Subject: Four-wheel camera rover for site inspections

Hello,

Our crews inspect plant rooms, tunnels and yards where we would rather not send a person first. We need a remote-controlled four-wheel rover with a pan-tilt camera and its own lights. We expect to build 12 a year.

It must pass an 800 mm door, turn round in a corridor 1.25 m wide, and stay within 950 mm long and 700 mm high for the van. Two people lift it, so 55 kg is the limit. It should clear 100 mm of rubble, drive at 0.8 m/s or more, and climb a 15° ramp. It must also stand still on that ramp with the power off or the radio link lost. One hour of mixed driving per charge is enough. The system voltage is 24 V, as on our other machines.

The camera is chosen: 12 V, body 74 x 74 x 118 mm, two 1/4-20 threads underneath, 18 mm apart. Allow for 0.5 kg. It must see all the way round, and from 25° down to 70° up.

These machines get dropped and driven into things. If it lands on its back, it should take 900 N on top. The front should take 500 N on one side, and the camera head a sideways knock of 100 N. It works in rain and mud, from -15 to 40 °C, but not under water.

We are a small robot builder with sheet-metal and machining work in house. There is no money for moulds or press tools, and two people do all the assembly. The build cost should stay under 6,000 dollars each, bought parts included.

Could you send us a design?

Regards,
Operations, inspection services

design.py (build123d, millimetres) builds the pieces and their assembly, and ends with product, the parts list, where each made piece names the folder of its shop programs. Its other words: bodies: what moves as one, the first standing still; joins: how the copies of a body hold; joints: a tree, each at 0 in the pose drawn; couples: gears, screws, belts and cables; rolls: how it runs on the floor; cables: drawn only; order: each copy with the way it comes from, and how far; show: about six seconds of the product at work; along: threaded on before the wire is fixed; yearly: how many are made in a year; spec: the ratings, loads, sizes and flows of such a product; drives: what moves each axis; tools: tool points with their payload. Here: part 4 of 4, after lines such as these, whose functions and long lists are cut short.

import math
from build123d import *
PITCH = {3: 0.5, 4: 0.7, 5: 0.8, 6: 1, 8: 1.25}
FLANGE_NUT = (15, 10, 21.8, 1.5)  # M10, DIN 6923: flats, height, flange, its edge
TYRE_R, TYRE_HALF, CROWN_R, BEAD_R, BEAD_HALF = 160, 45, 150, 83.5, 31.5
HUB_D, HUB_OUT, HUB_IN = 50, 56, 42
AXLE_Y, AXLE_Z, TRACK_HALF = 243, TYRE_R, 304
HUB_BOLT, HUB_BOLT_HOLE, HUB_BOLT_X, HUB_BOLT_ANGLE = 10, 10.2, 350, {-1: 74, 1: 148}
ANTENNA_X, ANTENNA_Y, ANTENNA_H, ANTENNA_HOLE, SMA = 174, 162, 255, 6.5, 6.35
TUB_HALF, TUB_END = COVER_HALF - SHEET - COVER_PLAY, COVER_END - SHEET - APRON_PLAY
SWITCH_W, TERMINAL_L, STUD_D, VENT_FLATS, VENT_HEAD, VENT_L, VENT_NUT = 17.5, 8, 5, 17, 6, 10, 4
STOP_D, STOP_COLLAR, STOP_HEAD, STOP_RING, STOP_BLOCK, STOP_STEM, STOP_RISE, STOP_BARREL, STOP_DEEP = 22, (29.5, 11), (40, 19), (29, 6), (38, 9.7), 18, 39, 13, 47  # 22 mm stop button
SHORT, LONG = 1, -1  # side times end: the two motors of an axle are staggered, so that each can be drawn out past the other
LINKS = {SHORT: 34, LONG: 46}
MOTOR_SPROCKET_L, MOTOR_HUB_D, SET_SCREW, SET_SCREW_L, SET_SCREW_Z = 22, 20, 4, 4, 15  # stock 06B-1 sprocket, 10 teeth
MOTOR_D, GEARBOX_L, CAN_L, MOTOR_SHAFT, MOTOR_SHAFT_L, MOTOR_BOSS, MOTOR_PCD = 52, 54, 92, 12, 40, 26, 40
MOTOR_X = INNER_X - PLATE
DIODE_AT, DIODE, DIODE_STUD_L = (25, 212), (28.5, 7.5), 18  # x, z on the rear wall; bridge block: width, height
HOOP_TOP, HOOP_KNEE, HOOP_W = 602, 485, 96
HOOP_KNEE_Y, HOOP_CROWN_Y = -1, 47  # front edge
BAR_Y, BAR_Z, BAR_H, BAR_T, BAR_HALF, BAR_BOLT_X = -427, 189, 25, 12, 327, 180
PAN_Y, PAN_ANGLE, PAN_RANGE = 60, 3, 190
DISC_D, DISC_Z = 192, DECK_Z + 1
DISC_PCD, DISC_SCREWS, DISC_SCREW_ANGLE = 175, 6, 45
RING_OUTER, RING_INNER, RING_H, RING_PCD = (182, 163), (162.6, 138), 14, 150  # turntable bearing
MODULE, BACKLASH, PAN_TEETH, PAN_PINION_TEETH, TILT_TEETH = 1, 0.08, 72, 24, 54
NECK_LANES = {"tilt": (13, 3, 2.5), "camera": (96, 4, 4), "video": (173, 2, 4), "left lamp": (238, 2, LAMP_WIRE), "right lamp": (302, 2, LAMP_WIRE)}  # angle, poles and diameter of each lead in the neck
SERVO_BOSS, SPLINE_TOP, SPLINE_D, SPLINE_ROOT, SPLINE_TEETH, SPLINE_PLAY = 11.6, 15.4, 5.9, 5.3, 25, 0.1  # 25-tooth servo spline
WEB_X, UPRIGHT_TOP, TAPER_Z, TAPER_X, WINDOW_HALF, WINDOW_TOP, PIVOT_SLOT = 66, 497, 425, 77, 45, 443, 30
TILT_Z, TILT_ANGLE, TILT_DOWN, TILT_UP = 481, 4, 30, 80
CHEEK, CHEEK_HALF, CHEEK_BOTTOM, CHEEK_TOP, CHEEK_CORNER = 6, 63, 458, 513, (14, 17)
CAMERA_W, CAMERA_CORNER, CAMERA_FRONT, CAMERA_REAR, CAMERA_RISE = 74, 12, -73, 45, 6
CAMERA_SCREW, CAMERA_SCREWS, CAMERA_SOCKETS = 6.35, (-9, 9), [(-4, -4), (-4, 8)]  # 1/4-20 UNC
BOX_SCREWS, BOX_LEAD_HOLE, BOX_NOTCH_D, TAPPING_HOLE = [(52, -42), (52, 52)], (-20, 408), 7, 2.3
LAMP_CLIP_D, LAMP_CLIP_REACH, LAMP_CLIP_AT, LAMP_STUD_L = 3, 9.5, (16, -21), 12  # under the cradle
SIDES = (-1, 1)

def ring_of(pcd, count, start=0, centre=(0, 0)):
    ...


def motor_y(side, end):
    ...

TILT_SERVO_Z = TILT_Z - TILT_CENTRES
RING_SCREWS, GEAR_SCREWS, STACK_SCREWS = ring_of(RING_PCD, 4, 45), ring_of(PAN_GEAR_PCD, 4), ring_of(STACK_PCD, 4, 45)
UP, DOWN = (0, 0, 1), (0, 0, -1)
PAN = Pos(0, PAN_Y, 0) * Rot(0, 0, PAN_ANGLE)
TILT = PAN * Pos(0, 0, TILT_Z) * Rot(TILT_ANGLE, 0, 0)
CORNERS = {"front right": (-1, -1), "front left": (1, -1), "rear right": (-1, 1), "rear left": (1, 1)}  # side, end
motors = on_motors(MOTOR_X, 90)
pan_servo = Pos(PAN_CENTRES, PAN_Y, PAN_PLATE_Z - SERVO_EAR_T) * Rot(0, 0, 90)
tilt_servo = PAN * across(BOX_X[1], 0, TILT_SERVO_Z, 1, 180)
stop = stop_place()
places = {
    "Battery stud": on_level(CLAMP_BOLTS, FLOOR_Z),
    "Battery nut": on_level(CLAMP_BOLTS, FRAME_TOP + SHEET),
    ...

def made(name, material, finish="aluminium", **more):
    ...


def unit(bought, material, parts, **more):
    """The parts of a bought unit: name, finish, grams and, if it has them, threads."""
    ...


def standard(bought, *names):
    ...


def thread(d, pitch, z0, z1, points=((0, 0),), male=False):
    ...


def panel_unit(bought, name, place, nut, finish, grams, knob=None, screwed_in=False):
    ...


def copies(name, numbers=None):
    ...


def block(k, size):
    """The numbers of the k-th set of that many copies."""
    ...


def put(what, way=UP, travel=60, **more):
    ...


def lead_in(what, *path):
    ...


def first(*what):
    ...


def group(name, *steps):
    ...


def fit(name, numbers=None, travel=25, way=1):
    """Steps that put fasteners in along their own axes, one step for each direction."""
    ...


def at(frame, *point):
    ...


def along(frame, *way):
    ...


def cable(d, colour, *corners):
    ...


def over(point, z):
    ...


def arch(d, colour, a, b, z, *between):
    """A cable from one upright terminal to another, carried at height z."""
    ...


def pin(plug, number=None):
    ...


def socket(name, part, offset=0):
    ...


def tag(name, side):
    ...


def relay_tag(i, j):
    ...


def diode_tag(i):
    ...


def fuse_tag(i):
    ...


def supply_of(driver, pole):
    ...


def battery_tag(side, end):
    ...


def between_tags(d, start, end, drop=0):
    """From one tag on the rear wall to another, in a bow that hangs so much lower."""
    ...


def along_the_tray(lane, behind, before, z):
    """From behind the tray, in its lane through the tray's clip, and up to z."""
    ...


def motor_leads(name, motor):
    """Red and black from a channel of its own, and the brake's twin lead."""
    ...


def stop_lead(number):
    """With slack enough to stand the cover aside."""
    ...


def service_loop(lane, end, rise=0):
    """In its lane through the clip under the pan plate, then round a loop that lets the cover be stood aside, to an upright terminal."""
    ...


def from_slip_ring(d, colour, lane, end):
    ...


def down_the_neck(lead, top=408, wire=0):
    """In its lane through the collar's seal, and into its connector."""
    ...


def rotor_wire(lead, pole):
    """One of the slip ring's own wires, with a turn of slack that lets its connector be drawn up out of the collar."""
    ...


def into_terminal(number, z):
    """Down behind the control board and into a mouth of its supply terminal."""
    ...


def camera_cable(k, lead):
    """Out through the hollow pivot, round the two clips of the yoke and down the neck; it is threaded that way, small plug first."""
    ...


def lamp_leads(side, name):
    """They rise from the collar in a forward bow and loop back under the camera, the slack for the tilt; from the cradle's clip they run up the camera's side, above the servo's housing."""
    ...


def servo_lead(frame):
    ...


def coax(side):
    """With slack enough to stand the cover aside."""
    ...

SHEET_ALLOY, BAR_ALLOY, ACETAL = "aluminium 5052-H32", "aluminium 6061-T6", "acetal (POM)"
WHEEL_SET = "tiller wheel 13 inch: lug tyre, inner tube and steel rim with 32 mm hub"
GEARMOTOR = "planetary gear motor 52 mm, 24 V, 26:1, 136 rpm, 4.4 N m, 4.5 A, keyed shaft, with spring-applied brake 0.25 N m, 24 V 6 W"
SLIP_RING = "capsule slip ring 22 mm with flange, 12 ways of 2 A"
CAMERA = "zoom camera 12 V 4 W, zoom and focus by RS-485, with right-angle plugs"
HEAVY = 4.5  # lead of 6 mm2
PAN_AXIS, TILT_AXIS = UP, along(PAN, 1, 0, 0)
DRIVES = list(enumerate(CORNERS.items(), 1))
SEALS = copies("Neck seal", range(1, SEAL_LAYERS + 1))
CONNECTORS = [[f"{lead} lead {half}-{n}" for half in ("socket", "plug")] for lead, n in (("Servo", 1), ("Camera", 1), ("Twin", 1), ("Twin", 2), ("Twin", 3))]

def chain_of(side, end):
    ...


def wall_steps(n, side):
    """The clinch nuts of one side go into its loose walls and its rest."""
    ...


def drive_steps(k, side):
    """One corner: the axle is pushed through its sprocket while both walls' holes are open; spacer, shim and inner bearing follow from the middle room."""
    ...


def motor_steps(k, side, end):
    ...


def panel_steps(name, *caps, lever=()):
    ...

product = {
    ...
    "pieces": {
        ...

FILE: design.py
        **{name: entry for piece in ("Bumper bar", "Bearing housing", "Axle spacer", "Sprocket hub", "Pan gear", "Cable pivot", "Drive pivot", "Tilt pinion") for name, entry in made(piece, BAR_ALLOY).items()},
        **{name: entry for piece in ("Neck", "Collar") for name, entry in made(piece, BAR_ALLOY, "black anodised").items()},
        **{name: entry for piece in ("Battery frame", "Cheek", "Tilt gear") for name, entry in made(piece, ACETAL, "black plastic").items()},
        **{name: entry for piece in ("Battery pad", "Side gasket", "End gasket") for name, entry in made(piece, "foam", "black foam").items()},
        **{name: entry for piece in ("Slip ring bush", "Neck seal", "Connector holder") for name, entry in made(piece, "rubber EPDM", "black rubber").items()},
        **made("Axle", "steel C45", "blackened steel"),
        **made("Pan pinion", "brass C360", "brass"),
        **made("Servo housing", "PA12", "black plastic"),
        **made("Lamp housing", "PA12", "black plastic"),
        **made("Gear guard", "PA12", "black plastic"),
        **made("Lamp board", "FR4", "green plastic"),
        **made("Control board", "FR4", "green plastic"),
        **unit(WHEEL_SET, "rubber", [("Tyre", "black rubber", 1300)]),
        **unit(WHEEL_SET, "butyl rubber", [("Inner tube", "black rubber", 180)]),
        **unit(WHEEL_SET, "steel", [("Rim", "white paint", 1250)]),
        **unit(GEARMOTOR, "steel", [("Gearmotor", "zinc steel", 1350, thread(5, PITCH[5], 0, -10, ring_of(MOTOR_PCD, 4, 45))), ("Motor brake", "black paint", 170), ("Motor shaft", "steel", 39)]),
        **unit("plate sprocket 06B-1, 23 teeth, bored 32, four holes 4.5 on 44", "steel C45", [("Axle sprocket", "steel", 120)]),
        **unit("sprocket 06B-1, 10 teeth, hub 20 x 22, bore 12, keyway 4, set screw M4", "steel C45", [("Motor sprocket", "steel", 50, [{"male": False, "d": SET_SCREW, "pitch": PITCH[SET_SCREW], "from": [0, MOTOR_HUB_D / 2, SET_SCREW_Z], "to": [0, MOTOR_SHAFT / 2, SET_SCREW_Z]}])]),
        **unit(f"roller chain 06B-1, simplex, {LINKS[SHORT]} pitches with connecting link", "steel", [("Short chain", "dark grey steel", 132)]),
        **unit(f"roller chain 06B-1, simplex, {LINKS[LONG]} pitches with connecting link", "steel", [("Long chain", "dark grey steel", 178)]),
        **unit("parallel key DIN6885 A 6 x 6 x 20", "steel C45", [("Key", "steel", 5)]),
        **unit("parallel key DIN6885 A 4 x 4 x 16", "steel C45", [("Motor key", "steel", 1.9)]),
        **unit("shim ring DIN988 20 x 28 x 0.5", "steel", [("Axle shim", "steel", 1.2)]),
        **unit("hardened thick washer DIN6340 M8, 23 x 4", "steel C45", [("Axle washer", "blackened steel", 11)]),
        **unit("turntable ball bearing 182 x 138 x 16", "aluminium", [("Fixed ring", "aluminium", 200, thread(4, PITCH[4], 0, 10, RING_SCREWS)), ("Turning ring", "aluminium", 190, thread(3, PITCH[3], RING_H, RING_H - 10, ring_of(DISC_PCD, DISC_SCREWS, DISC_SCREW_ANGLE)))]),
        **unit(SLIP_RING, "ABS and brass", [("Slip ring", "black plastic", 28), ("Slip ring rotor", "black plastic", 4)]),
        **{name: entry for lead, poles in (("Twin", 2), ("Servo", 3), ("Camera", 4)) for name, entry in unit(f"keyed in-line connector, 2 mm pitch, {poles} poles, 3 A", "pa6 and brass", [(f"{lead} lead socket", "white plastic", poles / 4), (f"{lead} lead plug", "white plastic", poles / 8)]).items()},
        **{name: entry for bead, grams in (("Floor", 2), ("Wall", 1.3), ("Slot", 3.4), ("Mitre", 0.5), ("Tab", 2.7), ("Lip", 0.6), ("Foot", 0.3)) for name, entry in unit(f"TIG filler rod ER5356, laid as {bead.lower()} bead", SHEET_ALLOY, [(f"{bead} weld", "aluminium", grams)]).items()},
        **unit("winch servo, standard size, 4.5 turns, 6 V 2 A, 1 N m", "pa6 and brass", [("Pan servo", "black plastic", 58), ("Pan servo output", "brass", 1, thread(3, PITCH[3], SPLINE_TOP, SPLINE_TOP - 6))]),
        **unit("hobby servo, standard size, metal gears, 180 deg, 6 V 2 A, 0.94 N m", "pa6 and brass", [("Tilt servo", "black plastic", 54), ("Tilt servo output", "brass", 1, thread(3, PITCH[3], SPLINE_TOP, SPLINE_TOP - 6))]),
        **unit("flanged plain bush 18 x 20 x 6.5, flange 26, plastic", ACETAL, [("Bush", "dark grey plastic", 1)]),
        **unit("nylon cable bushing for a 13 mm hole", "pa6", [("Cable bush", "black plastic", 0.4)]),
        **unit(CAMERA, "aluminium", [("Camera body", "aluminium", 330, [{"male": False, "d": CAMERA_SCREW, "pitch": 1.27, "from": [0, -CAMERA_W / 2, CAMERA_FRONT - y], "to": [0, 8 - CAMERA_W / 2, CAMERA_FRONT - y]} for y in CAMERA_SCREWS]), ("Lens ring", "chrome", 5)]),
        **unit(CAMERA, "ABS", [("Camera face", "black plastic", 12), ("Camera back", "black plastic", 25), ("Camera plug", "black plastic", 4)]),
        **unit(CAMERA, "glass", [("Lens", "clear", 8)]),
        **unit("camera screw 1/4-20 UNC x 3/8", "stainless steel", [("Camera screw", "stainless steel", 4, thread(CAMERA_SCREW, 1.27, 0, -9.5, male=True))]),
        **unit("nylon P-clip 10 mm, 10 wide, M4, black", "pa6", [("Cable clip", "black plastic", 1)], flexible=True),
        **unit("nylon P-clip 3 mm, 10 wide, M4, black", "pa6", [("Lamp clip", "black plastic", 0.5)], flexible=True),
        **unit("whip antenna 2.4 GHz, 7 dBi, RP-SMA", "TPU and brass", [("Antenna", "black plastic", 30), ("Antenna coupling", "gold", 4, thread(SMA, 0.7, 3.5, 10.5))]),
        **unit("RP-SMA bulkhead jack", "brass", [("Antenna jack", "gold", 5, thread(SMA, 0.7, 0, 10, male=True)), ("Antenna nut", "gold", 1, thread(SMA, 0.7, 0, 3))]),
        **unit("sealed lead battery 12 V 12 Ah", "ABS and lead", [("Battery", "dark grey plastic", 3600)]),
        **unit("two-channel motor driver 24 V 12 A, with a current limit for each channel and signal time-out", "FR4 and aluminium", [("Motor driver", "dark grey paint", 95)]),
        **unit("network radio board 2.4 GHz, serial port, 12 V 5 W", "FR4", [("Radio", "green plastic", 60)]),
        **unit("video server board 12 V 3 W", "FR4", [("Video server", "blue plastic", 40)]),
        **unit("power relay, coil 24 V, contact 70 A on M5 studs", "pa6 and copper", [("Relay", "black plastic", 50)]),
        **unit("fuse holder with screw tab and mini blade fuse 2 A", "pa6 and brass", [("Brake fuse", "black plastic", 8)]),
        **unit("bridge rectifier block 35 A 100 V", "epoxy and aluminium", [("Return diode", "black plastic", 18)]),
        **unit("latching mushroom stop button M22, IP65, twist release, 1 NC 3 A", "pa6 and brass", [("Stop button body", "black plastic", 14, thread(STOP_D, 1.5, 0, -STOP_BARREL, male=True)), ("Stop button head", "red plastic", 14), ("Stop button nut", "grey plastic", 4, thread(STOP_D, 1.5, 0, STOP_RING[1])), ("Stop button contacts", "grey plastic", 17)]),
        **panel_unit("sealed toggle switch M12, IP67, on-off, 10 A", "Main switch", "switch", 2.5, "black plastic", 19, ("Main switch lever", "chrome", 5)),
        **panel_unit("sealed toggle circuit breaker M12, IP67, 40 A 32 V, M5 studs", "Main breaker", "breaker", 2.5, "black plastic", 70, ("Main breaker lever", "chrome", 5)),
        **panel_unit("sealed panel fuse holder, IP67, with fuse 6.3 A", "Control fuse", "control fuse", 3, "black plastic", 16, ("Control fuse cap", "black plastic", 4), screwed_in=True),
        **panel_unit("panel socket M16, 2 female contacts, 7 A, with screw cap", "Charging socket", "socket", 2, "nickel", 12, ("Charging socket cap", "black plastic", 2), screwed_in=True),
        **unit("membrane breather M12 x 1.5 with nut", "pa6", [("Breather", "black plastic", 2, thread(12, 1.5, 0, -VENT_L, male=True)), ("Breather nut", "black plastic", 1, thread(12, 1.5, 0, VENT_NUT))]),
        **unit("plain aluminium sleeve 3.2 x 8 x 12", "aluminium", [("Hanger sleeve", "aluminium", 1.4)]),
        **unit("spring pin ISO8752 3 x 30", "spring steel", [("Gear pin", "blackened steel", 1)]),
        **unit("serrated flange nut M10, class 8, zinc plated, DIN 6923", "steel", [("Hub nut", "zinc steel", 13, thread(HUB_BOLT, 1.5, 0, FLANGE_NUT[1]))]),
        **standard("BEARING 6004", "Bearing outer ring", "Bearing inner ring"),
        **standard(f"STUD M4x{LAMP_STUD_L}", "Lamp clip stud"),
        **standard(f"STUD M4x{DIODE_STUD_L}", "Diode stud"),
        **standard("STUD M5x20", "Battery stud"),
        **standard("STANDOFF M3x10", "Standoff"),
        **standard("CLINCH M3", "Strap clinch nut"),
        **standard("CLINCH M4", "Side clinch nut", "End clinch nut", "Tray clinch nut", "Yoke clinch nut", "Chain guard clinch nut"),
        **standard("CLINCH M5", "Housing clinch nut", "Motor clinch nut"),
        **standard("CLINCH M6", "Rest clinch nut"),
        **standard("ISO7045 M3x8", "Strap screw", "Board screw", "Pan servo screw", "Slip ring screw", "Pinion screw"),
        **standard("ISO7045 M3x12", "Turntable screw"),
        **standard("ISO7045 M3x20", "Hanger screw", "Servo housing screw"),
        **standard("ISO7045 M4x8", "Base clip screw", "Plate clip screw", "Chain guard screw"),
        **standard("ISO7045 M4x10", "Tray screw", "Bracket screw", "Cover screw"),
        **standard("ISO7380 M4x16", "Gear screw"),
        **standard("ISO7045 M4x12", "Cheek screw"),
        **standard("ISO7045 M4x14", "Cheek clip screw", "Guard screw"),
        **standard("ISO7045 M4x16", "Hoop screw"),
        **standard("ISO7045 M6x20", "Hoop tab screw"),
        **standard("ISO4762 M3x8", "Pivot screw"),
        **standard("ISO4762 M4x12", "Ring screw", "Sprocket screw"),
        **standard("ISO4762 M4x40", "Collar screw"),
        **standard("ISO4762 M5x12", "Housing screw", "Motor plate screw", "Motor screw"),
        **standard("ISO4762 M8x20", "Axle screw"),
        **standard("ISO4026 M4x4", "Set screw"),
        **standard("ISO4017 M4x10", "Tail screw"),
        **standard("ISO4017 M6x25", "Bumper bolt"),
        **standard("ISO4017 M10x65", "Hub bolt"),
        **standard("ISO10511 M3", "Servo housing nut"),
        **standard("ISO10511 M4", "Diode nut", "Lamp clip nut"),
        **standard("ISO7040 M5", "Battery nut"),
        **standard("ISO7040 M6", "Bumper nut"),
        **standard("ISO7089 M3", "Pan servo washer", "Tilt servo washer"),
        **standard("ISO7089 M5", "Motor plate washer"),
        **standard("ISO7089 M6", "Bumper washer"),
        **standard("TAPPING 2.9x9.5", "Tilt servo screw", "Lamp screw"),
    },
    "bodies": {
        "frame": ["Floor-1"],  # with the chains, and with the stop button's head, the switches' levers and the caps at rest
        **{f"{name} wheel": [*[f"{piece}-{k}" for piece in ("Axle", "Rim", "Tyre", "Inner tube", "Sprocket hub", "Axle sprocket", "Key", "Axle shim", "Axle washer", "Axle screw", "Hub bolt", "Hub nut")], *copies("Sprocket screw", block(k, 4)), *copies("Axle spacer", (k, k + 4)), *copies("Bearing inner ring", (k, k + 4))] for k, (name, _) in DRIVES},
        **{f"{name} motor": [f"Motor shaft-{k}", f"Motor sprocket-{k}", f"Motor key-{k}", f"Set screw-{k}"] for k, (name, _) in DRIVES},
        "pan": [*[f"{piece}-1" for piece in ("Turntable", "Turning ring", "Pan gear", "Slip ring rotor", "Slip ring bush", "Neck", "Yoke base", "Collar washer", "Connector holder", "Collar", "Right upright", "Left upright", "Servo housing", "Tilt servo", "Gear guard")], *copies("Cheek", (1, 2)), *copies("Cable clip", (1, 2)), *SEALS, *sum(CONNECTORS, []),
                *[c for piece in ("Gear screw", "Turntable screw", "Collar screw", "Servo housing screw", "Servo housing nut", "Tilt servo washer", "Tilt servo screw", "Yoke clinch nut", "Cheek screw", "Guard screw", "Base clip screw", "Cheek clip screw", "Bush", "Lip weld", "Foot weld") for c in copies(piece)]],
        "pan pinion": ["Pan servo output-1", "Pan pinion-1", "Pinion screw-1"],
        "tilt": [*[f"{piece}-1" for piece in ("Cradle", "Cable pivot", "Drive pivot", "Tilt gear", "Gear pin", "Camera body", "Camera face", "Lens ring", "Lens", "Camera back")], *copies("Cable bush"), *copies("Camera plug", (1, 2)), *copies("Lamp housing", (1, 2)), *copies("Lamp board", (1, 2)), *copies("Pivot screw"), *copies("Lamp screw"), *copies("Camera screw"), *copies("Lamp clip", (1, 2)), *copies("Lamp clip stud"), *copies("Lamp clip nut")],
        "tilt pinion": ["Tilt servo output-1", "Tilt pinion-1", "Pinion screw-2"],
    },
    "joins": [
        # TIG welds: stitches inside, laid between the clinch nuts, and the tabs, slots and corners filled outside; a fillet of sealant closes the floor's seam between the stitches; only the beads that show are drawn
        *[["Floor-1", other, "weld"] for other in ("Side wall-1", "Side wall-2", "Inner wall-1", "Inner wall-2", "Front wall-1", "Rear wall-1")],
        *[[f"Bay tie-{n}", f"{wall}-{n}", "weld"] for wall in ("Side wall", "Inner wall") for n in (1, 2)],
        *[[end, f"{wall}-{n}", "weld"] for end in ("Front wall-1", "Rear wall-1") for wall in ("Side wall", "Inner wall") for n in (1, 2)],
        *[[f"Cover rest-{n}", f"Side wall-{n}", "weld"] for n in (1, 2)], ["Switch guard-1", "Rear wall-1", "weld"],
        *[["Hoop-1", tab, "weld"] for tab in copies("Hoop tab", range(1, 5))],
        ["Yoke base-1", "Right upright-1", "weld"], ["Yoke base-1", "Left upright-1", "weld"],
        *[[c, f"Side wall-{n}", "weld"] for n in (1, 2) for bead in ("Floor", "Slot") for c in copies(f"{bead} weld", block(n, 2))],
        *[[c, wall, "weld"] for wall, numbers in (("Front wall-1", (5, 6, 7)), ("Rear wall-1", (8, 9, 10))) for c in copies("Floor weld", numbers)],
        *[[c, wall, "weld"] for n, wall in enumerate(("Front wall-1", "Rear wall-1"), 1) for c in copies("Wall weld", block(n, 2))],
        *[[c, on, "weld"] for bead, on in (("Mitre", "Cover-1"), ("Tab", "Hoop-1"), ("Lip", "Yoke base-1"), ("Foot", "Yoke base-1")) for c in copies(f"{bead} weld")],
        # Self-clinching fasteners
        *[[c, "Floor-1", "press"] for c in copies("Battery stud")], ["Diode stud-1", "Rear wall-1", "press"], *[[c, "Cradle-1", "press"] for c in copies("Lamp clip stud")],
        *[[c, f"Side wall-{n}", "press"] for n in (1, 2) for c in copies("Side clinch nut", block(n, 4)) + copies("Housing clinch nut", [*block(n, 3), *block(n + 2, 3)])],
        *[[c, f"Inner wall-{n}", "press"] for n in (1, 2) for c in copies("Motor clinch nut", [*block(n, 4), *block(n + 2, 4)]) + copies("Housing clinch nut", [*block(n + 4, 3), *block(n + 6, 3)])],
        *[[c, "Front wall-1", "press"] for c in copies("End clinch nut", range(1, 10))],
        *[[c, "Rear wall-1", "press"] for c in copies("End clinch nut", range(10, 13))],
        *[[c, f"Cross strap-{n}", "press"] for n in (1, 2) for c in copies("Strap clinch nut", block(n, 4)) + copies("Tray clinch nut", block(n, 2)) + copies("Chain guard clinch nut", block(n, 2))],
        *[[c, "Tray-1", "press"] for c in copies("Standoff") + copies("Tray clinch nut", (5, 6, 7))],
        *[[c, f"Cover rest-{n}", "press"] for n in (1, 2) for c in copies("Rest clinch nut", block(n, 2))],
        *[[c, f"{side} upright-1", "press"] for n, side in ((1, "Right"), (2, "Left")) for c in copies("Yoke clinch nut", block(n, 4))],
        ["Yoke clinch nut-9", "Yoke base-1", "press"],
        # Bearings, bushes and pins
        *[[f"Bearing outer ring-{n}", f"Bearing housing-{n}", "press"] for n in range(1, 9)],
        *[[f"Bush-{n}", f"Cheek-{n}", "press"] for n in (1, 2)],
        ["Gear pin-1", "Drive pivot-1", "press"], ["Gear pin-1", "Tilt gear-1", "press"],
        ["Slip ring bush-1", "Slip ring rotor-1", "press"], ["Slip ring bush-1", "Pan gear-1", "press"],
        *[[c, "Collar-1", "press"] for c in SEALS], ["Connector holder-1", "Neck-1", "press"], *[[socket, "Connector holder-1", "press"] for socket, _ in CONNECTORS],
        # Self-adhesive foam; the lamp boards are bedded and coated in clear silicone; the deck ring is bonded watertight all round, and so are the cable bushes
        *[[f"{soft}-{n}", f"{seat}-{n}", "glue"] for soft, seat in (("Battery pad", "Battery clamp"), ("Lamp board", "Lamp housing")) for n in (1, 2)],
        *[[f"{gasket} gasket-{n}", "Cover-1", "glue"] for gasket in ("Side", "End") for n in (1, 2)],
        ["Deck ring-1", "Cover-1", "glue"], *[[c, "Cable pivot-1", "glue"] for c in copies("Cable bush")],
    ],
    "joints": [
        *[{"name": f"{name} wheel", "type": "hinge", "on": "frame", "moves": f"{name} wheel", "at": [side * TUB_HALF, end * AXLE_Y, AXLE_Z], "axis": [1, 0, 0]} for name, (side, end) in CORNERS.items()],
        *[{"name": f"{name} motor", "type": "hinge", "on": "frame", "moves": f"{name} motor", "at": [side * MOTOR_X, motor_y(side, end), AXLE_Z], "axis": [1, 0, 0]} for name, (side, end) in CORNERS.items()],
        {"name": "pan", "type": "hinge", "on": "frame", "moves": "pan", "at": [0, PAN_Y, DISC_Z], "axis": PAN_AXIS, "range": [-PAN_RANGE - PAN_ANGLE, PAN_RANGE - PAN_ANGLE]},
        {"name": "pan pinion", "type": "hinge", "on": "frame", "moves": "pan pinion", "at": list(at(pan_servo, 0, 0, SERVO_BOSS)), "axis": PAN_AXIS},
        {"name": "tilt", "type": "hinge", "on": "pan", "moves": "tilt", "at": list(TILT.position), "axis": list(TILT_AXIS), "range": [-TILT_UP - TILT_ANGLE, TILT_DOWN - TILT_ANGLE]},
        {"name": "tilt pinion", "type": "hinge", "on": "pan", "moves": "tilt pinion", "at": list(at(tilt_servo, 0, 0, SERVO_BOSS)), "axis": list(TILT_AXIS)},
    ],
    "couples": [
        *[{"follows": f"{name} motor", "drive": f"{name} wheel", "between": [f"Motor sprocket-{k}", f"Axle sprocket-{k}"], "belt": chain_of(*corner)} for k, (name, corner) in DRIVES],
        {"follows": "pan pinion", "drive": "pan", "ratio": -PAN_TEETH / PAN_PINION_TEETH, "between": ["Pan pinion-1", "Pan gear-1"]},
        {"follows": "tilt pinion", "drive": "tilt", "ratio": -1, "between": ["Tilt pinion-1", "Tilt gear-1"]},
    ],
    "drives": [
        *[{"joint": f"{name} wheel", "by": [f"Gearmotor-{k}", f"Motor shaft-{k}"], "rated": 9.7, "peak": 17, "speed": 355, "brake": True} for k, (name, _) in DRIVES],  # 4.4 N m and 136 rpm through 10:23; peak at its channel's limit of 8 A; the brake holds 15 N m here
        {"joint": "pan", "by": ["Pan servo-1", "Pan servo output-1"], "rated": 1, "peak": 2.8, "speed": 60},  # through 24:72; rated is a third of the stall torque
        {"joint": "tilt", "by": ["Tilt servo-1", "Tilt servo output-1"], "rated": 0.3, "peak": 0.9, "speed": 120},
    ],
    "tools": [{"on": "Cradle-1", "at": list(at(TILT, 0, (CAMERA_FRONT + CAMERA_REAR) / 2, CAMERA_RISE)), "payload_kg": 0.5}],  # the camera itself is the only load; this is the margin for a heavier one
    "rolls": {"along": [0, -1, 0], "wheels": [[f"{name} wheel", f"Tyre-{k}"] for k, (name, _) in DRIVES]},
    # 24 V, 40 A, 6 mm2: two 12 V batteries in series, main breaker, relay contact (70 A), two motor drivers; minus goes straight to the drivers.
    #   Each gearmotor (4.5 A rated) has a channel of its own, limited to 8 A: 32 A in all.
    #   A diode on the rear wall returns braking current from the drivers to the battery's side of the breaker, past an open relay or breaker.
    # 24 V, 2 A: from the drivers' side of the relay through the brake fuse, and through a small relay on the control board that works with the large one, to the four brakes' coils (0.25 A each, switched).
    #   So no brake can open unless the drivers have power; the control board senses this rail too.
    # 24 V, 6.3 A, 0.75 mm2: from the battery's side of the breaker through the control fuse to the charging socket, and through the main switch to the control board with its own 5 A fuse.
    #   A tripped breaker leaves radio, camera and controller alive and the brakes shut; with breaker and switch off the tray is dead.
    #   The stop button (1.3 A) feeds both relays' coils and the servos' converters: it cuts every drive, and springs close the brakes.
    #   The control board senses it; its firmware is to wait for a new start. At a standstill, 0.5 s after the link is lost, or at 22 V,
    #   it is to brake by the drivers, then let the brakes close, and only then let the relays go.
    # 12 V, 3 A: the control board's first converter, for camera (0.35 A), radio (0.4 A), video server (0.25 A) and lamps (0.06 A each, switched, behind a resettable 0.2 A fuse).
    # 6 V, 3 A, twice: a converter for each servo (0.7 A at rated torque, 2 A at stall); each has a three-core lead with its pulse.
    # Signals: radio to control board (serial), control board to the drivers and to the camera (RS-485: zoom and focus), camera to video server to radio, radio to both antennas.
    #   Each wheel has a pulse line of its own. Pin 2 of a driver's plug works its first channel and pin 3 its second: rear left and rear right, but front right and front left, as that driver is turned round.
    #   The right-hand motors face the other way, so the controller mirrors their pulses.
    # The slip ring's rotor ends in five connectors in the neck, so no lead is twisted and each can be changed alone: camera supply and RS-485 4 ways, video 2, tilt servo 3, and 2 that both lamps share.
    #   From its stator one nine-core cable goes to the control board and a coaxial one to the video server.
    # In the tub every lead ends in a keyed plug or a crimped terminal, but is drawn plain up to its contact
    "cables": [
        cable(HEAVY, "red", battery_tag(-1, -1), battery_tag(-1, -1) + Vector(0, -19, 0), battery_tag(1, -1) + Vector(0, -19, 0), battery_tag(1, -1)),
        cable(HEAVY, "red", battery_tag(1, 1), battery_tag(1, 1) + Vector(0, 136, 0), tag("breaker", 1) + Vector(0, -18, 0), tag("breaker", 1)),
        cable(HEAVY, "red", tag("breaker", -1), tag("breaker", -1) + Vector(0, -20, 0), over(tag("breaker", -1) + Vector(0, -20, 0), 254), *along_the_tray(2.4, 166, 62, 286), over(relay_tag(1, 1), 286), relay_tag(1, 1)),
        *[arch(HEAVY, "red", relay_tag(1, -1), supply_of(driver, 1), 291) for driver in ("front driver", "rear driver")],
        cable(HEAVY, "black", battery_tag(-1, 1), battery_tag(-1, 1) + Vector(0, 150, 0), *along_the_tray(-2.4, 184, -116, 285), over(supply_of("front driver", -1), 285), supply_of("front driver", -1)),
        arch(HEAVY, "black", supply_of("front driver", -1), supply_of("rear driver", -1), 284, (16, -60), (16, 70)),

        cable(HEAVY, "red", diode_tag(1), diode_tag(1) + Vector(0, -65, 0), over(diode_tag(1) + Vector(0, -65, 0), 286), over(supply_of("rear driver", 1), 286), supply_of("rear driver", 1)),
        cable(3, "red", diode_tag(-1), diode_tag(-1) + Vector(0, -50, 0), tag("breaker", 1) + Vector(0, -12, 0), tag("breaker", 1)),
        arch(3, "red", relay_tag(1, -1), fuse_tag(1), 281), arch(1.6, "red", fuse_tag(-1), pin("brake feed", 1), 272),
        between_tags(3, tag("breaker", 1), tag("control fuse", -1)),
        between_tags(2, tag("control fuse", 1), tag("socket", -1)),
        between_tags(2, tag("control fuse", 1), tag("switch", 1), 20),
        cable(2, "black", battery_tag(-1, 1), battery_tag(-1, 1) + Vector(0, 12, 0), Vector(60, 90, 204), Vector(tag("socket", 1).X, 200, 204), tag("socket", 1) + Vector(0, -30, 0), tag("socket", 1)),
        cable(2, "red", tag("switch", -1), tag("switch", -1) + Vector(0, -38, 0), over(tag("switch", -1) + Vector(0, -38, 0), 282), *into_terminal(1, 282)),
        cable(2, "black", supply_of("rear driver", -1), over(supply_of("rear driver", -1), 286), *into_terminal(2, 286)),
        stop_lead(1), stop_lead(2),
        *[arch(1.6, "blue", pin("relay", n), relay_tag(-1, j), 280.5 - 2.5 * n) for n, j in ((1, 1), (2, -1))],
        *[lead for name, motor in zip(CORNERS, motors) for lead in motor_leads(name, motor)],
        *[arch(2.5, "white", pin(driver), socket(driver, 1), 264) for driver in ("front driver", "rear driver")],
        arch(2.5, "white", pin("link"), socket("radio", 2, 2), 269, (74, 47)),
        arch(2.5, "black", pin("radio"), socket("radio", 2, -2), 265, (64, 41)),
        arch(2.5, "black", pin("video"), socket("video", 2), 265, (66, -3)),
        arch(4, "blue", socket("video", 1), socket("radio", 1), 276),
        *[coax(side) for side in SIDES],
        cable(2.5, "orange", servo_lead(pan_servo), *[servo_lead(pan_servo) + Vector(*step) for step in ((0, 12, 0), (-26, 12, 0), (-26, -34, 6))], *service_loop((2.1, 1.9), pin("pan"), 5)),
        from_slip_ring(4.5, "grey", (-2, 0), pin("head")), from_slip_ring(2.8, "black", (2.2, -1.6), socket("video", 3)),
        cable(2.5, "black", ("pan", servo_lead(tilt_servo)), ("pan", at(PAN, 50, BOX_LEAD_HOLE[0], TILT_SERVO_Z)), ("pan", at(PAN, 50, *BOX_LEAD_HOLE)), ("pan", at(PAN, 24, *BOX_LEAD_HOLE)), *down_the_neck("tilt")),
        camera_cable(0, "video"), camera_cable(1, "camera"),
        *lamp_leads(-1, "right"), *lamp_leads(1, "left"),
        *[rotor_wire(lead, pole) for lead, (_, poles, _) in NECK_LANES.items() for pole in range(poles)],
    ],
    "order": [
        # Tub: studs and clinch nuts are pressed into the loose sheets, which are then welded
        group("floor", first("Floor-1"), *fit("Battery stud", way=-1)),
        *[step for n, side in enumerate(SIDES, 1) for step in wall_steps(n, side)],
        group("front wall", first("Front wall-1"), *fit("End clinch nut", range(1, 10))),
        group("rear wall", first("Rear wall-1"), *fit("End clinch nut", range(10, 13)), *fit("Diode stud", way=-1), put("Switch guard-1", (0, 1, 0))),
        first("@floor"), put("@inner wall 1"), put("@inner wall 2"), put("@front wall", (0, -1, 0)), put("@rear wall", (0, 1, 0)),
        *[put(f"{piece}{n}", (side, 0, 0)) for piece in ("Bay tie-", "@side wall ") for n, side in enumerate(SIDES, 1)], *fit("Floor weld"), *fit("Wall weld"), *fit("Slot weld"),
        # Drives
        *[step for k, (_, (side, end)) in DRIVES for step in drive_steps(k, side)],
        *[step for k, (_, corner) in DRIVES for step in motor_steps(k, *corner)],
        # Batteries and electronics
        put("Battery frame-1", UP, 250), put(["Battery-1", "Battery-2"], UP, 250),
        *[step for n in (1, 2) for step in (group(f"battery clamp {n}", first(f"Battery clamp-{n}"), put(f"Battery pad-{n}", DOWN, 110)), put(f"@battery clamp {n}", UP, 250))],
        *fit("Battery nut", travel=250),
        lead_in("Return diode-1", (0, -20, 0), (0, 0, 150)), *fit("Diode nut"),
        put("Breather-1", (0, 1, 0), 40), lead_in("Breather nut-1", (0, -15, 0), (0, 0, 150)),
        *[step for name in ("Main switch", "Main breaker") for step in panel_steps(name, lever=[f"{name} lever-1"])], *[step for name in ("Control fuse", "Charging socket") for step in panel_steps(name, f"{name} cap-1")],
        *[step for n, shift in ((1, 35), (2, 60)) for step in (group(f"strap {n}", first(f"Cross strap-{n}"), *fit("Strap clinch nut", block(n, 4)), *fit("Tray clinch nut", block(n, 2)), *fit("Chain guard clinch nut", block(n, 2))), lead_in(f"@strap {n}", (0, shift, 0), (0, 0, 130)))],
        *fit("Strap screw"),
        group("tray", first("Tray-1"), *fit("Standoff", way=-1), *fit("Tray clinch nut", (5, 6, 7)), put(["Control board-1", "Motor driver-1", "Motor driver-2", "Radio-1", "Video server-1", "Relay-1", "Brake fuse-1", "Cable clip-3"]), *fit("Board screw"), *fit("Tray screw", (5, 6, 7))),
        put("@tray", UP, 130), *fit("Tray screw", range(1, 5)),
        *[lead_in(f"{name} chain guard-1", (0, 0, 36), (-28 * side, 0, 0), (0, 0, 120)) for name, side in zip(("Right", "Left"), SIDES)], *fit("Chain guard screw"),
        # Parts of the camera head
        group("pan drive", first("Pan plate-1"), put(["Slip ring-1", "Slip ring rotor-1"]), *fit("Slip ring screw"), put(["Fixed ring-1", "Turning ring-1"]), *fit("Ring screw"),
              put(["Pan servo-1", "Pan servo output-1"], DOWN), *fit("Pan servo washer"), *fit("Pan servo screw"), put("Pan pinion-1"), *fit("Pinion screw", [1]), put("Cable clip-4", DOWN), *fit("Plate clip screw"), *fit("Hanger sleeve")),
        group("turntable", first("Turntable-1"), put("Pan gear-1", DOWN), *fit("Gear screw")),
        group("yoke", first("Yoke base-1"), put(["Right upright-1", "Left upright-1"]), *fit("Lip weld"), *fit("Foot weld"), *fit("Yoke clinch nut"),
              lead_in("Servo housing-1", TILT_AXIS * -15, (0, 0, 130)), *fit("Servo housing screw"), *fit("Servo housing nut"),
              put(["Tilt servo-1", "Tilt servo output-1"], TILT_AXIS), *fit("Tilt servo washer"), *fit("Tilt servo screw"), put("Tilt pinion-1", TILT_AXIS), *fit("Pinion screw", [2]),
              put("Cable clip-1", TILT_AXIS * -1), *fit("Base clip screw")),
        *[group(f"lamp {n}", first(f"Lamp housing-{n}"), put(f"Lamp board-{n}", along(TILT, 0, -1, 0))) for n in (1, 2)],
        group("camera", first("Cradle-1"), *fit("Lamp clip stud", way=-1), put("Cable pivot-1", TILT_AXIS * -1), put("Drive pivot-1", TILT_AXIS), *fit("Pivot screw", travel=40), *fit("Cable bush"),
              put(["Camera body-1", "Camera face-1", "Lens ring-1", "Lens-1", "Camera back-1", *copies("Camera plug", (1, 2))], along(TILT, 0, 0, 1), 80), *fit("Camera screw"),
              put("@lamp 1", along(TILT, 0, -1, 0)), put("@lamp 2", along(TILT, 0, -1, 0)), *fit("Lamp screw"), put(copies("Lamp clip", (1, 2)), along(TILT, 0, 0, -1), 25), *fit("Lamp clip nut")),
        *[group(f"cheek {n}", first(f"Cheek-{n}"), *fit("Bush", [n])) for n in (1, 2)],
        # The head is built on the cover; its leads are plugged in above the collar, sunk into the neck and sealed last. The cover is then plugged in and set on its rests
        group("connectors", first("Connector holder-1"), *[put(pair, UP, 20) for pair in CONNECTORS]),
        group("cover", first("Cover-1"), *fit("Mitre weld"), put("Deck ring-1"), *[put(f"{gasket} gasket-{n}", DOWN, 130) for gasket in ("Side", "End") for n in (1, 2)],
              put(["Stop button body-1", "Stop button head-1"], along(stop, 0, 0, 1), 30), *[put(f"Stop button {part}-1", along(stop, 0, 0, -1), 120) for part in ("nut", "contacts")],
              put("@pan drive", DOWN, 130), *fit("Hanger screw"),
              put("@turntable"), *fit("Turntable screw"), put("Slip ring bush-1"), put("Neck-1"),  # the bush goes over the rotor's leads before they get their connectors; a tube pushes it down the gear's bore and stops on the rotor's end
              put("@yoke"), put("Collar washer-1", UP, 130), put("Collar-1", UP, 130), *fit("Collar screw", travel=130),
              put("@camera", UP, 80), *[put(f"@cheek {n}", TILT_AXIS * side) for n, side in enumerate(SIDES, 1)],
              *fit("Cheek screw"), put("Cable clip-2", TILT_AXIS * -1), *fit("Cheek clip screw"),
              put("Tilt gear-1", TILT_AXIS), *fit("Gear pin", travel=60), put("Gear guard-1", TILT_AXIS), *fit("Guard screw"),
              *[lead_in(what, (0, 0, 38), along(PAN, 0, 120, 0)) for what in ("@connectors", *SEALS)],
              put(copies("Antenna jack", (1, 2)), DOWN, 130), put(copies("Antenna nut", (1, 2)))),
        put("@cover", UP, 150), *[put([f"Antenna-{n}", f"Antenna coupling-{n}"]) for n in (1, 2)],
        # The hoop's tab screws draw the cover down; the side screws follow. Then bumper and wheels
        group("hoop", first("Hoop-1"), put(copies("Hoop tab", (1, 2)), (1, 0, 0)), put(copies("Hoop tab", (3, 4)), (-1, 0, 0)), put(copies("Tab weld", (1, 2)), (1, 0, 0)), put(copies("Tab weld", (3, 4)), (-1, 0, 0))),
        put("@hoop", UP, 320), *fit("Hoop tab screw"), *fit("Hoop screw"), *fit("Cover screw"), *fit("Tail screw"),
        put("Bumper bracket-1", (0, -1, 0)), *fit("Bracket screw"),
        put("Bumper bar-1", (0, -1, 0)), *fit("Bumper washer"), *fit("Bumper bolt", travel=35), *fit("Bumper nut", travel=12),
        *[put([f"Rim-{k}", f"Tyre-{k}", f"Inner tube-{k}"], (side, 0, 0), 130) for k, (_, (side, end)) in DRIVES],
        *[lead_in(f"{name}-{k}", along(places[name][k - 1], 0, 0, travel), (side * 40, 0, 0)) for name, travel in (("Hub bolt", 65.5), ("Hub nut", 18)) for k, (_, (side, end)) in DRIVES],
    ],
    "show": [
        {"light": True, "seconds": 0.4},
        {"move": {"roll": 600}, "seconds": 1.8},
        {"move": {"pan": -70, "tilt": 22}, "seconds": 1.1},
        {"move": {"pan": 130, "tilt": -50}, "seconds": 1.8},
        {"move": {"pan": 0, "tilt": 0, "roll": 250}, "seconds": 1.4},
    ],
    "spec": {
        "grams": 47000,
        "volts": 24,
        "size": [2 * (TRACK_HALF + HUB_OUT), AXLE_Y + TYRE_R - BAR_Y + BAR_T, HOOP_TOP],
        "loads": [
            {"on": "Hoop-1", "newtons": 900, "way": DOWN, "at": [0, HOOP_CROWN_Y + HOOP_W / 2, HOOP_TOP]},  # twice its weight, on its back
            {"on": "Bumper bar-1", "newtons": 500, "way": [0, 1, 0], "at": [BAR_BOLT_X, BAR_Y - BAR_T, BAR_Z]},  # more than the tyres can push
            {"on": "Cheek-1", "newtons": 100, "way": [1, 0, 0], "at": list(at(PAN, -WEB_X - CHEEK, 0, CHEEK_TOP))},  # a knock on the head
        ],
    },
}
